We want our own full-rim eyeglass frame for adults, sold without lenses through independent opticians, about 2,000 a year. The look is matte tortoiseshell. The pattern has to go right through, so that a scratch can be polished out. It's a size 50-19: lenses 50 mm wide and 19 mm apart, both within 0.5 mm, measured in the rims. Make the lenses at least 38 mm high so progressives fit. Opticians will use lenses with a base 4 curve (about 130 mm radius) and the standard 120° V bevel. They should be able to fit them, and adjust the frame to the wearer's ears, with a frame warmer and a small screwdriver. Any screw should be one they already have in the drawer.

People wear these all day, so keep the frame under 20 g without lenses. On a head 145 mm wide at the ears it should press with no more than 1 N a side. It mustn't slowly lose its shape from that, or from sweat or a summer car. The temples should be at least 130 mm long, open to a firm stop, and stay wherever they're put instead of flopping about. Nickel release has to stay under the legal limit for spectacle frames, 0.5 µg/cm² a week.

Folded, it goes into our existing hard case, which is 155 x 60 x 40 mm inside. How it's built, and who makes what, is up to you.

## Design

**What the head, the optician and the case ask**

The lens size, curve and bevel are given. The load that matters is small but steady: 1 N at each ear, all day. With the ear bend 99 mm behind the hinge pin, that is 99 N·mm at the hinge. The optician's warmer asks for a material that softens and sets again, and for joints that survive it.

**A pattern that goes right through**

Injection moulding would need tooling for 2,000 frames a year and can't place a tortoiseshell pattern through the thickness. Metal rims would only carry it as a coating. Patterned cellulose acetate sheet has it all through, can be polished, and softens in a frame warmer. It has two limits: about 30 MPa tensile strength, and creep under steady load. So the front and temples are cut from acetate, and metal carries the temples' steady load and the hinges' concentrated one.

**Closed rims**

A split rim closed by a screw would need a barrel on a rim little more than 2 mm wide, and would show a joint. A closed rim can be warmed, stretched over the lens and left to shrink onto it. The groove is a 120° V, 0.6 mm deep and about 2.1 mm wide at its mouth, in the middle of a rim 3.9 mm deep. About 1.5 mm of acetate remains outside the groove at the narrowest place. Each rim lies on a 130 mm sphere, so the groove follows the lens. The lens is 43 mm high.

If the upper rim alone carried a temple's moment, about 112 N·mm at the face, its stress would be 112 / (2.5 × 3.9² / 6) = 18 MPa, or about 20 MPa with its edges rounded. The lower rim shares this.

The bridge is a keyhole that bulges 3.5 mm forward, so the weight rests on the pads and not on the ridge of the nose. The pads are part of the front, thickened by up to 1.9 mm, and their faces open rearward by 25°.

**Temples that keep their bend**

A plain acetate temple 3 mm thick would see 94 / (4.2 × 3² / 6) = 15 MPa near the hinge, even with square edges. That is half its strength, all day, and it would creep. A thicker one, or one that grips more lightly, would still relax in the warm and lose the optician's bend. So each temple has a nickel silver wire inside: a catalogue core 1.4 mm across and 135 mm long, with a 33 x 3 x 1 mm paddle at the hinge end. The paddle stops the wire from turning and gives the rivets metal to bear on.

With no help from the acetate, 1 N at the ear puts 63.4 × 0.7 / 0.189 = 235 MPa in the wire where the shank begins. At the outer rivet hole it is 91 × 0.5 / 0.1625 = 280 MPa. Hard-drawn nickel silver yields at about 500 MPa.

The temple is 3 mm thick, which leaves 0.8 mm of acetate over the shank. It is 4.2 mm high at the hinge, 3.6 at the ear and 4.8 at the tip. The open temples stand about 132 mm apart inside at the ears, so a 145 mm head spreads each by 6.5 mm. Even if the whole temple were as stiff as at the paddle, about 50,000 N·mm² for wire and acetate together, 1 N would move the ear 99³ / (3 × 50,000) = 6.5 mm. The shank is softer and the front bends too, so the grip stays below 1 N.

The front's share is large. Acetate has a modulus of about 2,000 N/mm², and the upper rim is about 3 mm high over some 30 mm. Alone, it would let 1 N move the ear another 112² × 30 / (2,000 × 3 × 3.9³ / 12) = 13 mm. The 6.5 mm then take only 6.5 / (6.5 + 13) = 0.33 N, and the rim sees 0.33 × 20 = 7 MPa.

**A hinge 4.2 mm high**

Five barrels in 4.2 mm would be 0.84 mm each, and M1.4 x 0.3 would get fewer than three turns in the last one. Three barrels give a tapped cheek 1.4 mm wide and about four turns. The front leaf has one knuckle, 1.36 mm wide, in a 1.40 mm slot in the temple leaf. The slot is sawn well past the pin, so the screw can draw the cheeks in and pinch the knuckle. The bought screw has a nylon-coated shank that fills the 1.45 mm bores, and a locking patch. The moving temple weighs about 5 g with its centre some 55 mm out, so the friction must hold about 3 N·mm.

The opening stop is 1.9 to 2.7 mm from the pin, so 1 N at the ear becomes 37 to 53 N there. On about 2.6 mm² of acetate that would be 14 to 20 MPa, and the stop would sink. So the stop is metal on metal: the butt end of the temple leaf meets the front leaf's plate with the temple at 93° to the front. Beside this land the face falls away by 3°, and the round cheeks swing 0.1 mm clear of the plate.

The hinge seat follows the face's curve. At 16.4 mm above the lens centres this drops the open temples by about 7°, which brings the lower rims toward the cheeks.

**Folding beside each other**

With upright pins the folded temples would meet behind the bridge and stack. Both pins therefore lean 1.8° about the lines of the open temples. The pins are 127 mm apart, so behind the bridge the left temple lies 127 × tan 1.8° = 4.0 mm below the right one, where each is 3.8 mm high. That leaves only 0.2 mm, so folding has to be tried again on frames adjusted to a wearer. Only the right temple's tip crosses over the left temple. Open, the two are level.

**Fixing metal to acetate**

A hinge sunk hot into the acetate relies on the grip of a material that the optician softens again. Two rivets through each leaf don't. Each front leaf lies in a pocket about 0.6 mm deep with 0.02 mm of play a side, and the end piece is thickened to 5.9 mm, front to back, to take it. The temple's moment pries the leaf about its outer end, 5.8 mm from the nearer rivet, which takes at most 99 / 5.8 = 17 N. The 1.8 mm heads show on the outside and stand 0.1 mm proud.

**Making 2,000 a year**

- **Front:** an 8 mm sheet blank is curved hot, routed from the back and then from the face, tumbled and matted. Everything but the groove must be reachable from front or back; the groove takes a form cutter.
- **Temples:** a straight strip is routed from 3 mm sheet. The core is shot into it hot, in a closed die. The temple is then trimmed, drilled through acetate and paddle together, tumbled, bent hot to its side, buffed and matted.
- **Leaves:** milled from nickel silver bar, slots sawn, drilled, tapped where needed, and plated with white bronze, then palladium. Neither has nickel in it; the usual nickel plating would exceed the limit where sweat reaches it.
- **Rivets:** cold-headed from soft titanium wire (grade 1), which spreads cold at assembly. Bare nickel silver would spread too, but exceed the nickel limit. The 17 N on a front rivet is 17 / 0.785 = 22 MPa in its 1 mm shank, a small part of the 170 MPa or so that soft titanium bears. The acetate under the head is the weaker place: 17 / 1.68 = 10 MPa, all day, so the head could sink.
- **Bought:** core wires and M1.4 stainless spectacle screws.

**Putting it together**

The front leaves go into their pockets, rivets enter from the face, and the tails are spread over the plates. The temple leaves are riveted to the finished temples in the same way. Then the left temple's slot goes over its knuckle and the screw is driven from the brow side until the temple just stays put. The right temple follows.

**Check against the brief**

The question about the case must be answered before any frame is sold. If either folding order has to fit, the hinge layout for it has still to be worked out; the model below doesn't have it.

- **Lenses 50 wide, 19 apart:** drawn within 0.1 mm in the grooves, which leaves 0.4 mm for routing, tumbling and shrinkage. Whether that is enough has to be measured on the first fronts.
- **Lens height 38 mm or more:** met, 43 mm.
- **Base 4 lens, 120° bevel, optician's tools:** met, with rims on a 130 mm sphere, a 120° groove, acetate that softens in the warmer and one slotted screw a side.
- **Stock screw:** met, an M1.4 spectacle screw. One without the nylon coating also goes in, but leaves at least 0.05 mm of play in the bores, so the temples' friction has to be tested with such a screw too.
- **Pattern right through, matte:** met.
- **Under 20 g:** met, about 16 g.
- **At most 1 N a side on a 145 mm head:** below 1 N by calculation; to be tested.
- **Temples 130 mm or more:** met, 146 mm from the pin along the bend. An ear much nearer than the 99 mm bend needs the tip rebent.
- **Firm stop:** met, at 93°.
- **Temples stay put:** to be tested; it depends on how the screw is set.
- **Shape kept through sweat and a summer car:** to be tested. The wire holds the temples, but the front is acetate alone. On a 145 mm head its upper rim sees about 7 MPa, a quarter of its strength. If the temples are bent in until they press with a full 1 N, it may see up to 20 MPa and would creep. Against that the upper rim has to be made higher or deeper; by how much is still to be worked out. The front has to be tested warm, with the temples spread to 145 mm, both as drawn and bent in to 1 N, and its rivet heads watched for sinking.
- **Nickel release:** to be tested, on frames whose hinges have been worn in. Nickel-plated leaves and nickel silver rivets would exceed the limit where sweat reaches them, so the leaves are plated with white bronze and palladium, and the rivets are titanium. None of the three contains nickel. What is left is the stainless screw, the nickel silver that wear may lay bare on the leaves, and the nickel-plated cores. These are closed in by the acetate and the leaves' caps, except at the hinge end, where the slot opens onto about 1.4 x 0.5 mm of the paddle. The leaves aren't meant to lie on the skin, but that is no proof.
- **Case 155 x 60 x 40 mm:** met with the left temple folded first, at about 137 x 48 x 26 mm. Missed the other way round: the left temple then rests on the right one and stands about 18° proud. Nothing jams, but the case won't close. That is the price of the leaning pins. Question to the buyer: is left first good enough, or must either order fit, which means a new hinge layout?

One more thin spot: the acetate beside the paddle's edges is only 0.55 mm. Before release, trial temples must show that it neither splits nor bulges when the core is shot in and when the optician warms it. Otherwise the paddle must be narrower or the temple higher.

design.py (build123d, millimetres) builds the pieces and their assembly, and ends with product, the parts list, where each made piece names the folder of its shop programs. Its other words: bodies: what moves as one, the first standing still; joins: how the copies of a body hold; joints: a tree, each at 0 in the pose drawn; after: joints that move first; holds_by: the pair that keeps a setting, or hand, or load; lifted: off the floor for this move; stops: copies that meet at the end of a range; order: each copy with the way it comes from, and how far; show: about six seconds of the product at work; set: formed after fitting; yearly: how many are made in a year; spec: the ratings, loads, sizes and flows of such a product.

FILE: design.py
import math
from functools import cache
from itertools import accumulate

from build123d import *


SIDES = {1: "left", -1: "right"}

# Front: x across, y toward the brow, z forward; origin midway between the lens centres
LENS_W, LENS_GAP = 50, 19
LENS_X = (LENS_W + LENS_GAP) / 2
GROOVE, GROOVE_V = 0.6, 120  # V for the standard lens bevel
OPENING = [(24.4, 7), (24, -1), (22.5, -8), (19.3, -14), (12, -19), (2, -21), (-8, -19.2), (-16.5, -14), (-21.5, -7), (-23.9, 0),
           (-24.3, 7), (-22.5, 12.8), (-16.5, 17.5), (-7, 20.1), (4, 20.8), (14, 19.5), (21.7, 15)]  # about the lens centre
OUTLINE = [(0, 12.1), (2.3, 11.9), (4.3, 11.2), (5.7, 9.4), (6.1, 7), (6.5, 4), (7.5, -1), (10.4, -8), (16, -15.6), (25.5, -21.2), (36.5, -23.2),
           (47.5, -21), (56, -15), (59.6, -7), (60.8, 1), (61.4, 9), (62.1, 11.7), (63.4, 13.1), (65.3, 13.5), (66.7, 14.3), (67.1, 15.8), (66.7, 17.4),
           (65.4, 18.4), (62, 19.6), (55, 21.3), (46, 22.8), (35, 23.4), (24, 22.4), (16, 20.5), (11, 18.6), (8, 17.5), (4, 17.2), (0, 17.2)]  # one half
BASE_R, APEX_X = 130, 27  # each rim lies on the sphere of a base 4 lens, with its apex this far from the middle
RIM_T, EDGE_R = 3.9, 0.7
ARCH_H, ARCH_W, ARCH_Y = 3.5, 11, (6, 14)  # the bridge's bulge: height, half width, and where it fades in
PAD_H, PAD_X, PAD_Y, PAD_L = 1.9, (10, 22), 1, 22  # nose pads: height, where they fade out, middle, half length
SPLAY, SPLAY_L, SPLAY_Z = 25, (4, 13), -3  # their faces open rearward to lie on the nose: angle, where it fades out, level of OUTLINE
LUG_H, LUG_X, LUG_Y = 2, (49, 55), (-2, 13)  # the thickening behind each end piece, and where it fades in
SEAT_AT, SEAT_DEPTH = (61.4, 16.4), 5.1  # midway between the rivets; the hinge seat's depth under the face
POCKET_PLAY, POCKET_END = 0.02, -2.4  # the leaf lies in a pocket, whose walls end this far from the pin

# Hinge: x outward, y along the pin, z toward the front; origin on the pin
HINGE_W, PLATE_T, KNUCKLE_R, CORNER_R = 4.2, 0.8, 1.4, 1
PIN_GAP = 1.5  # from the pin to the front leaf's plate, and to the temple leaf's stop face
PIN_OUT = 4.2  # from midway between the front rivets to the pin
LEAF_TIP, LEAF_END, LEAF_ROOT_R = 2.9, -7, 0.8  # the plate reaches under the whole stop face
FORK_ROOT, FORK_R, FORK_END, FORK_T, FORK_ROOT_R, STOP_R = -2.2, 1.5, -9.4, 1, 1.3, 0.2
STOP_RELIEF = 3  # the stop face falls away toward the pin by this angle, so that the cheeks swing clear of the plate
SLOT_W, SLOT_R, SLOT_AT = 1.4, 6, (1.2, 3.2)  # the slot is sawn well past the pin, so that the cheeks spring
KNUCKLE_W = SLOT_W - 0.04  # the screw draws the cheeks in by this play and pinches the knuckle
OPEN = 108  # from the front leaf's plate to the open temple, which then stands at 93 to the front
NEST = 1.8  # both pins lean this much about the open temples' lines: open, the temples are level; folded, they pass each other
FOLDED = {1: 20.2, -1: 21.1}  # the left temple (1) is folded first, the right one (-1) over it
SCREW_D, SCREW_PITCH, SCREW_THREAD_L, SCREW_HEAD_D, SCREW_HEAD_H = 1.4, 0.3, 1.6, 2, 0.6  # M1.4 spectacle screw
PIN_HOLE = 1.45  # the screw's nylon-coated shank is squeezed into this bore: it leaves no play, and brakes the knuckle
RIVET_D, RIVET_HOLE, RIVET_PITCH, HEAD_D, HEAD_PROUD = 1, 1.05, 2.6, 1.8, 0.1
TAIL_D, TAIL_H = 1.6, 0.4  # the spread tails
TEMPLE_RIVETS = [-5.3, -5.3 - RIVET_PITCH]

# Temple and core, in the hinge's axes; they run toward -x
TEMPLE_Z, TEMPLE_T, TEMPLE_R, TEMPLE_SEAT = -1.7, 3, 1, -0.5
BOW_START, BOW_ANGLE = 38, 6  # behind the core's paddle the shaft bows in toward the head
SHAFT_L, EAR_R, EAR_ANGLE, TIP_L = 99, 18, 51, 29
EAR_ROLL = 24  # the tip bends down, and by this much inward
HEAD_L, NECK_H, TIP_H = 10, 3.6, 4.8  # the head is as high as the hinge; heights at the ear and at the tip
CORE_D, CORE_L, CORE_START, CORE_POINT = 1.4, 135, 2.6, 2  # catalogue wire core
PADDLE_L, PADDLE_W, PADDLE_T, PADDLE_RUN = 33, 3, 1, 4

FRONT_GRIP = SEAT_DEPTH + PLATE_T
TEMPLE_OUT = TEMPLE_Z - TEMPLE_T / 2
TEMPLE_GRIP = TEMPLE_SEAT + FORK_T - TEMPLE_OUT
TIP_START = SHAFT_L + EAR_R * math.radians(EAR_ANGLE)
SPINE_L = TIP_START + TIP_L
OPEN_LINE = Rot(0, -OPEN, 0) * Pos(0, 0, TEMPLE_Z)
LEAN = OPEN_LINE * Rot(NEST, 0, 0) * OPEN_LINE.inverse()
# The leaf's holes stand off its middle line by the lean, so that the rivet heads are symmetric on the face
FRONT_RIVETS = [(round(x, 2), round((LEAN.inverse() * Pos(x, 0, PIN_GAP + FRONT_GRIP)).position.Y, 2))
                for x in (-PIN_OUT + RIVET_PITCH / 2, -PIN_OUT - RIVET_PITCH / 2)]

POSE = Pos(0, 0, 16.3) * Rot(0, 0, 90) * Rot(0, 0.5, 0) * Rot(27, 0, 0)


def ease(v, start, end):
    """Rises smoothly from 0 at start to 1 at end."""
    t = min(max((v - start) / (end - start), 0), 1)
    return t * t * (3 - 2 * t)


def sphere(x, y):
    return -((abs(x) - APEX_X) ** 2 + y ** 2) / (2 * BASE_R)


def arch(x, y):
    return ARCH_H * ease(x * x, ARCH_W ** 2, -ARCH_W ** 2 / 4) * ease(y, *ARCH_Y) / ease(0, 1, -1 / 4)


def face_z(x, y):
    return sphere(math.hypot(x, ARCH_W / 2 * ease(abs(x), APEX_X, 0)), y) + arch(x, y)


def back_z(x, y):
    pad = PAD_H * ease(abs(x), *PAD_X[::-1]) * ease(abs(y - PAD_Y), PAD_L, 0)
    lug = LUG_H * ease(abs(x), *LUG_X) * ease(y, *LUG_Y)
    return face_z(x, y) - RIM_T - pad - lug - arch(x, y) / 5


def skin(height):
    points = [[(x, y, height(x, y)) for x in range(-70, 71, 2)] for y in range(-26, 27, 2)]
    return Face.make_surface_from_array_of_points(points, tol=0.03, min_deg=5, max_deg=5)


def outline(z):
    """The front's outline at the level z; only the nose pads' faces slope."""
    splay = lambda x, y: math.tan(math.radians(SPLAY)) * ease(x, *PAD_X[::-1]) * ease(abs(y - PAD_Y), *SPLAY_L[::-1]) * (x > 0)
    half = [(x + (SPLAY_Z - z) * splay(x, y), y, z) for x, y in OUTLINE]
    chords = [math.dist(a, b) for a, b in zip(OUTLINE, OUTLINE[1:])]
    points = half + [(-x, y, z) for x, y, z in half[-2:0:-1]]
    line = Edge.make_spline([Vector(p) for p in points], periodic=True, parameters=[0, *accumulate(chords + chords[::-1])])
    marks = [0, *(line.param_at_point(p) for p in points[8::8]), 1]
    return Face(Wire([line.trim(a, b) for a, b in zip(marks, marks[1:])]))


def hinge(side):
    """The hinge's axes on the left (1) or right (-1) end piece."""
    x, y = SEAT_AT
    face = Plane((side * x, y, sphere(x, y)), (side * BASE_R, 0, APEX_X - x), (side * (x - APEX_X), y, BASE_R))
    return face.location * Pos(PIN_OUT, 0, -FRONT_GRIP - PIN_GAP) * LEAN


@cache
def opening():
    return Edge.make_spline([Vector(LENS_X + x, y) for x, y in OPENING], periodic=True)


def groove_ring(out, up):
    """A ring this far outside the lens opening, and this far in front of the middle of the rim."""
    places = [(opening() @ (k / 36)) + (opening() % (k / 36)).cross(Vector(0, 0, -out)) for k in range(36)]
    return Wire(Edge.make_spline([Vector(p.X, p.Y, sphere(p.X, p.Y) - RIM_T / 2 + up) for p in places], periodic=True, parameters=range(37)))


def make_groove():
    """The lens's bevel, carried on into the opening."""
    flank = 2 * GROOVE * math.tan(math.radians(GROOVE_V / 2))
    rings = [groove_ring(-GROOVE, flank), groove_ring(GROOVE, 0), groove_ring(-GROOVE, -flank)]
    return Solid(Shell([Face.make_surface_from_curves(rings[k - 1], rings[k]) for k in range(3)])).fix()


@cache
def plate_plan():
    """The front leaf's plate."""
    with BuildSketch() as plan:
        with Locations(((LEAF_TIP + LEAF_END) / 2, 0)):
            RectangleRounded(LEAF_TIP - LEAF_END, HINGE_W, CORNER_R)
    return plan.sketch


@cache
def pocket_plan():
    """Close round the plate's inner end, and open across the tip of the end piece."""
    with BuildSketch() as plan:
        offset(plate_plan(), POCKET_PLAY)
        with Locations((POCKET_END, 0)):
            Rectangle(8, 2 * HINGE_W, align=(Align.MIN, Align.CENTER))
    return plan.sketch


@cache
def front_body():
    with BuildPart() as body:
        loft([outline(-14), outline(2)], ruled=True)
        with BuildSketch():
            lens = Face(Wire(opening()))
            add([lens, lens.mirror(Plane.YZ)])
        extrude(amount=20, both=True, mode=Mode.SUBTRACT)
        extrude(skin(face_z), 40, dir=(0, 0, 1), mode=Mode.SUBTRACT)
        extrude(skin(back_z), 40, dir=(0, 0, -1), mode=Mode.SUBTRACT)
        fillet([e for e in body.edges() if e.length > 2 * RIM_T], EDGE_R)
        split(bisect_by=Plane.YZ)
        add(make_groove(), mode=Mode.SUBTRACT)
        mirror(about=Plane.YZ)
    return body.part


@cache
def make_front():
    with BuildPart() as front:
        add(front_body())
        for side in SIDES:
            with BuildSketch(hinge(side) * Pos(0, 0, PIN_GAP + PLATE_T)):
                add(pocket_plan())
            extrude(amount=-2, mode=Mode.SUBTRACT)
            with Locations([hinge(side) * Pos(x, y, PIN_GAP + FRONT_GRIP + HEAD_PROUD) for x, y in FRONT_RIVETS]):
                CounterSinkHole(RIVET_HOLE / 2, HEAD_D / 2 + HEAD_PROUD, FRONT_GRIP, 90)
    return front.part


def handed(part, side):
    return part if side > 0 else part.mirror(Plane.XZ)


@cache
def knuckle_profile():
    """The front leaf seen along the pin."""
    with BuildSketch() as profile:
        with Locations((LEAF_END, PIN_GAP)):
            Rectangle(LEAF_TIP - LEAF_END, PLATE_T, align=Align.MIN)
        Rectangle(2 * KNUCKLE_R, PIN_GAP, align=(Align.CENTER, Align.MIN))
        Circle(KNUCKLE_R)
        fillet(profile.vertices().sort_by_distance((0, PIN_GAP))[:2], LEAF_ROOT_R)
    return profile.sketch


@cache
def make_front_leaf():
    with BuildPart() as leaf:
        with BuildSketch(Plane.XY.offset(PIN_GAP)):
            add(plate_plan())
        extrude(amount=PLATE_T)
        with BuildSketch(Plane.XZ):
            add(knuckle_profile())
            Circle(PIN_HOLE / 2, mode=Mode.SUBTRACT)
        extrude(amount=KNUCKLE_W / 2, both=True)
        with Locations(FRONT_RIVETS):
            Hole(RIVET_HOLE / 2)
    return leaf.part


@cache
def fork_profile():
    """The temple leaf seen along the pin: knuckle, stop face, the cap over the temple's end, and the plate."""
    top = TEMPLE_SEAT + FORK_T
    with BuildSketch() as profile:
        with BuildLine():
            Polyline((FORK_END, top), (FORK_END, TEMPLE_SEAT), (FORK_ROOT, TEMPLE_SEAT), (FORK_ROOT, TEMPLE_OUT), (3, TEMPLE_OUT), (3, top), close=True)
        make_face()
        fillet(profile.vertices().sort_by_distance((FORK_ROOT, TEMPLE_SEAT))[0], FORK_R)
        stop, relief = Rot(0, 0, 90 - OPEN), Rot(0, 0, 90 - OPEN + STOP_RELIEF)
        with Locations(stop * Pos(PIN_GAP, 0), relief * Pos(KNUCKLE_R, 0)):
            Rectangle(10, 10, align=(Align.MIN, Align.CENTER), mode=Mode.SUBTRACT)
        with Locations(relief):
            Rectangle(10, 10, align=(Align.MIN, Align.MIN), mode=Mode.SUBTRACT)
            Circle(KNUCKLE_R)
        fillet(profile.vertices().sort_by_distance((-KNUCKLE_R, top))[0], FORK_ROOT_R)
        fillet(profile.vertices().sort_by_distance((PIN_GAP, TEMPLE_OUT))[0], STOP_R)
    return profile.sketch


@cache
def make_temple_leaf(side):
    with BuildPart() as leaf:
        extrude(Plane.XZ * fork_profile(), HINGE_W / 2, both=True)
        fillet(leaf.edges().filter_by(Axis.Z).group_by(Axis.X)[0], CORNER_R)
        with BuildSketch(Plane.YZ):  # the cap's outer edges are rounded like the temple's
            with Locations((0, TEMPLE_OUT)):
                RectangleRounded(HINGE_W, 10, CORNER_R, align=(Align.CENTER, Align.MIN))
        extrude(amount=-FORK_END, both=True, mode=Mode.INTERSECT)
        with BuildSketch(Plane.XZ):
            with Locations(SLOT_AT):
                Circle(SLOT_R)
        extrude(amount=SLOT_W / 2, both=True, mode=Mode.SUBTRACT)
        for way, d in ((1, PIN_HOLE), (-1, SCREW_D)):  # plain upper cheek, tapped lower cheek
            with BuildSketch(Plane.XZ):
                Circle(d / 2)
            extrude(amount=HINGE_W, dir=(0, way, 0), mode=Mode.SUBTRACT)
        with Locations([(x, 0) for x in TEMPLE_RIVETS]):
            Hole(RIVET_HOLE / 2)
    return handed(leaf.part, side)


def across(s, side):
    """The plane across temple and core at s from the pin; x runs along the temple's height. Their bends undo the pin's lean."""
    bow_r = (SHAFT_L - BOW_START) / math.radians(BOW_ANGLE)
    run = lambda start, end: min(max(s, start), end) - start
    bow = Pos(0, 0, bow_r) * Rot(0, math.degrees(run(BOW_START, SHAFT_L) / bow_r), 0) * Pos(0, 0, -bow_r)
    ear = Pos(0, -EAR_R) * Rot(0, 0, math.degrees(run(SHAFT_L, TIP_START) / EAR_R)) * Pos(-run(TIP_START, SPINE_L), EAR_R)
    shaft = Pos(-run(0, BOW_START), 0, TEMPLE_Z) * Rot(-side * NEST, 0, 0) * bow
    return shaft * Rot(-EAR_ROLL, 0, 0) * ear * Rot(EAR_ROLL + side * NEST, 0, 0) * Plane((0, 0, 0), (0, 1, 0), (-1, 0, 0)).location


@cache
def core_wire(side):
    shank, point = CORE_START + PADDLE_L, CORE_START + CORE_L - CORE_POINT
    at = lambda s: across(s, side).position
    with BuildPart() as wire:
        with BuildSketch(across(CORE_START, side)):
            Rectangle(PADDLE_W, PADDLE_T)
        extrude(amount=PADDLE_L - PADDLE_RUN)
        with BuildSketch(across(shank - PADDLE_RUN, side)):
            Rectangle(PADDLE_W, PADDLE_T)
        with BuildSketch(across(shank, side)):
            Circle(CORE_D / 2)
        loft()
        with BuildLine():
            Line(at(shank), at(BOW_START))
            for start, end in ((BOW_START, SHAFT_L), (SHAFT_L, TIP_START)):
                ThreePointArc(at(start), at((start + end) / 2), at(end))
            Line(at(TIP_START), at(point))
        with BuildSketch(across(shank, side)):
            Circle(CORE_D / 2)
        sweep()
        with Locations(across(point + CORE_POINT / 2, side)):
            Cone(CORE_D / 2, CORE_D / 10, CORE_POINT)
    return wire.part


def make_core(side):
    """Bought straight; drilled and bent together with its temple."""
    with BuildPart() as core:
        add(core_wire(side))
        with Locations([(x, 0) for x in TEMPLE_RIVETS]):
            Hole(RIVET_HOLE / 2)
    return handed(core.part, side)


def temple_height(s):
    return HINGE_W + (NECK_H - HINGE_W) * ease(s, HEAD_L, SHAFT_L) + (TIP_H - NECK_H) * ease(s, SHAFT_L, SPINE_L)


@cache
def make_temple(side):
    with BuildPart() as temple:
        for k in range(49):
            with BuildSketch(across(s := SPINE_L * k / 48, side)):
                RectangleRounded(temple_height(s), TEMPLE_T, TEMPLE_R)
        loft()
        with BuildSketch(tip := Plane(across(SPINE_L, side))):
            RectangleRounded(TIP_H, TEMPLE_T, TEMPLE_R)
            split(bisect_by=Plane.YZ)
        revolve(axis=Axis(tip.origin, -tip.y_dir), revolution_arc=180)
        with BuildSketch(Plane.XZ):  # room for the temple leaf
            with Locations((FORK_ROOT, 0)):
                Rectangle(5, 10, align=(Align.MIN, Align.CENTER))
            add(fork_profile())
        extrude(amount=HINGE_W, both=True, mode=Mode.SUBTRACT)
        add(core_wire(side), mode=Mode.SUBTRACT)  # the core is shot in from the hinge end
        with BuildSketch(across(CORE_START, side)):
            Rectangle(PADDLE_W, PADDLE_T)
        extrude(amount=-CORE_START, mode=Mode.SUBTRACT)
        with Locations([Pos(x, 0, TEMPLE_OUT - HEAD_PROUD) * Rot(180, 0, 0) for x in TEMPLE_RIVETS]):
            CounterSinkHole(RIVET_HOLE / 2, HEAD_D / 2 + HEAD_PROUD, TEMPLE_GRIP, 90)
    return handed(temple.part, side)


def make_rivet(grip):
    """As set: the head's seat at z = 0, the shank swollen to fill its holes, the tail spread below the grip."""
    r = RIVET_HOLE / 2
    with BuildPart() as rivet:
        with BuildSketch(Plane.XZ):
            with BuildLine():
                Polyline((0, -grip - TAIL_H), (0, HEAD_PROUD), (HEAD_D / 2, HEAD_PROUD), (HEAD_D / 2, 0), (r, r - HEAD_D / 2), (r, -grip), (TAIL_D / 2, -grip))
                TangentArc((0, -grip - TAIL_H), (TAIL_D / 2, -grip), tangent=(1, 0))
            make_face()
        revolve(axis=Axis.Z)
    return rivet.part


def make_front_rivet():
    return make_rivet(FRONT_GRIP)


def make_temple_rivet():
    return make_rivet(TEMPLE_GRIP)


def make_screw():
    """Pan head with a slot; the nylon-coated shank is drawn as squeezed in its bore."""
    with BuildPart() as screw:
        Cylinder(SCREW_HEAD_D / 2, SCREW_HEAD_H, align=(Align.CENTER, Align.CENTER, Align.MIN))
        fillet(screw.edges().sort_by(Axis.Z)[-1], 0.3)
        with Locations((0, 0, SCREW_HEAD_H)):
            Box(SCREW_HEAD_D, 0.3, SCREW_HEAD_H, mode=Mode.SUBTRACT)
        Cylinder(PIN_HOLE / 2, HINGE_W - SCREW_THREAD_L, align=(Align.CENTER, Align.CENTER, Align.MAX))
        Cylinder(SCREW_D / 2, HINGE_W, align=(Align.CENTER, Align.CENTER, Align.MAX))
        chamfer(screw.edges().sort_by(Axis.Z)[0], SCREW_PITCH / 2)
    return screw.part


LEAF = {s: POSE * hinge(s) for s in SIDES}
ARM = {s: LEAF[s] * Rot(0, -FOLDED[s], 0) for s in SIDES}

if __name__ == "__main__":
    front_rivet, temple_rivet, screw = make_front_rivet(), make_temple_rivet(), make_screw()
    assembly = Compound(children=[
        POSE * make_front(),  # Front-1
        *[LEAF[s] * make_front_leaf() for s in SIDES],  # Front leaf
        *[LEAF[s] * Pos(x, y, PIN_GAP + FRONT_GRIP) * front_rivet for s in SIDES for x, y in FRONT_RIVETS],  # Front rivet
        ARM[1] * make_temple(1),  # Temple left-1
        ARM[-1] * make_temple(-1),  # Temple right-1
        ARM[1] * make_core(1),  # Core wire left-1
        ARM[-1] * make_core(-1),  # Core wire right-1
        ARM[1] * make_temple_leaf(1),  # Temple leaf left-1
        ARM[-1] * make_temple_leaf(-1),  # Temple leaf right-1
        *[ARM[s] * Pos(x, 0, TEMPLE_OUT) * Rot(180, 0, 0) * temple_rivet for s in SIDES for x in TEMPLE_RIVETS],  # Temple rivet
        *[ARM[s] * Pos(0, s * HINGE_W / 2, 0) * Rot(-90 * s, 0, 0) * screw for s in SIDES],  # Pivot screw
    ])


def way(place, *direction):
    """A direction in the axes of place, as seen in the product."""
    return list(Plane(place).from_local_coords(direction) - place.position)


def fit_temple(s, name, k):
    return [
        {"group": name, "steps": [
            {"put": [f"Temple {name}-1"]},
            {"put": [f"Core wire {name}-1"], "along": f"Temple {name}-1"},  # shot lengthwise into the hot, straight strip
            {"put": [f"Temple leaf {name}-1"], "from": way(ARM[s], 0, 0, 1), "travel": 8},
            {"put": [f"Temple rivet-{2 * k - 1}", f"Temple rivet-{2 * k}"], "from": way(ARM[s], 0, 0, -1), "travel": 8}]},
        {"put": [f"@{name}"], "from": way(LEAF[s], 0, 0, -1), "travel": 20},
        {"put": [f"Pivot screw-{k}"], "from": way(LEAF[s], 0, s, 0), "travel": 8}]


ACETATE = {"material": "acetate", "finish": "#6e2c18 plastic"}
METAL = {"material": "nickel silver", "finish": "nickel silver"}  # leaves are plated with white bronze and palladium, the cores with nickel
TITANIUM = {"material": "titanium", "finish": "stainless steel"}  # soft and bare, without nickel; it looks like steel
SWING = {s: OPEN - FOLDED[s] for s in SIDES}
COPIES = [(s, n, k) for k, (s, n) in enumerate(SIDES.items(), 1)]

product = {
    "name": "Acetate eyeglass frame 50-19",
    "yearly": 2000,

    "pieces": {
        "Front": {"folder": "front", **ACETATE},
        # each temple is a straight, seamless strip until its core is shot in; it is then trimmed, drilled and countersunk, tumbled, bent hot and buffed
        **{f"Temple {n}": {"folder": f"temple_{n}", **ACETATE, "set": True} for n in SIDES.values()},
        **{f"Core wire {n}": {"bought": f"temple wire core {CORE_D} x {CORE_L} with paddle {PADDLE_L} x {PADDLE_W} x {PADDLE_T}, as bent for the {n} temple", **METAL, "grams": 2.2}
           for n in SIDES.values()},
        "Front leaf": {"folder": "front_leaf", **METAL},
        **{f"Temple leaf {n}": {"folder": f"temple_leaf_{n}", **METAL} for n in SIDES.values()},
        "Front rivet": {"folder": "front_rivet", **TITANIUM, "set": True},
        "Temple rivet": {"folder": "temple_rivet", **TITANIUM, "set": True},
        "Pivot screw": {"bought": f"slotted spectacle screw M{SCREW_D}x{HINGE_W} with nylon-coated shank and locking patch", "material": "stainless steel 304", "finish": "stainless steel", "grams": 0.06,
                        "threads": [{"male": True, "d": SCREW_D, "pitch": SCREW_PITCH, "from": [0, 0, SCREW_THREAD_L - HINGE_W], "to": [0, 0, -HINGE_W]}]},
    },
    "bodies": {"front": ["Front-1"],
               **{f"{n} temple": [f"Temple {n}-1", f"Core wire {n}-1", f"Temple leaf {n}-1", f"Temple rivet-{2 * k - 1}", f"Temple rivet-{2 * k}", f"Pivot screw-{k}"] for s, n, k in COPIES}},
    "joins": [join for s, n, k in COPIES for r in (2 * k - 1, 2 * k)
              for join in ([f"Front rivet-{r}", f"Front leaf-{k}", "stake"], [f"Temple rivet-{r}", f"Temple leaf {n}-1", "stake"])],

    # the left temple is free once the right one is lifted off it, and the right one alone would fold as far as the left
    "joints": [{"name": n, "type": "hinge", "on": "front", "moves": f"{n} temple", "at": list(LEAF[s].position), "axis": way(LEAF[s], 0, -1, 0),
                "range": [0, SWING[s]], "lifted": True, "holds_by": [f"Temple leaf {n}-1", f"Front leaf-{k}"],
                "after": {"right": SWING[-1]} if s > 0 else {}} for s, n, k in COPIES],
    "stops": [{"joint": n, "at": SWING[s], "between": [f"Temple leaf {n}-1", f"Front leaf-{k}"]} for s, n, k in COPIES]
    + [{"joint": "left", "at": 0, "between": ["Temple left-1", "Front-1"]}, {"joint": "right", "at": 0, "between": ["Temple right-1", "Temple left-1"]}],
    "order": [{"put": ["Front-1"]},
              *[step for s, n, k in COPIES for step in (
                  {"put": [f"Front leaf-{k}"], "from": way(LEAF[s], 0, 0, -1), "travel": 8},
                  {"put": [f"Front rivet-{2 * k - 1}", f"Front rivet-{2 * k}"], "from": way(LEAF[s], 0, 0, 1), "travel": 10})],
              *[step for copy in COPIES for step in fit_temple(*copy)]],
    "show": [{"move": {"right": SWING[-1]}, "seconds": 1.5}, {"move": {"left": SWING[1]}, "seconds": 1.5},
             {"move": {"left": 0}, "seconds": 1.5}, {"move": {"right": 0}, "seconds": 1.5}],
    "spec": {"grams": 16, "loads": [{"joint": n, "newtons": 1} for n in SIDES.values()]},  # each open temple is spread at the ear as the frame is put on
}
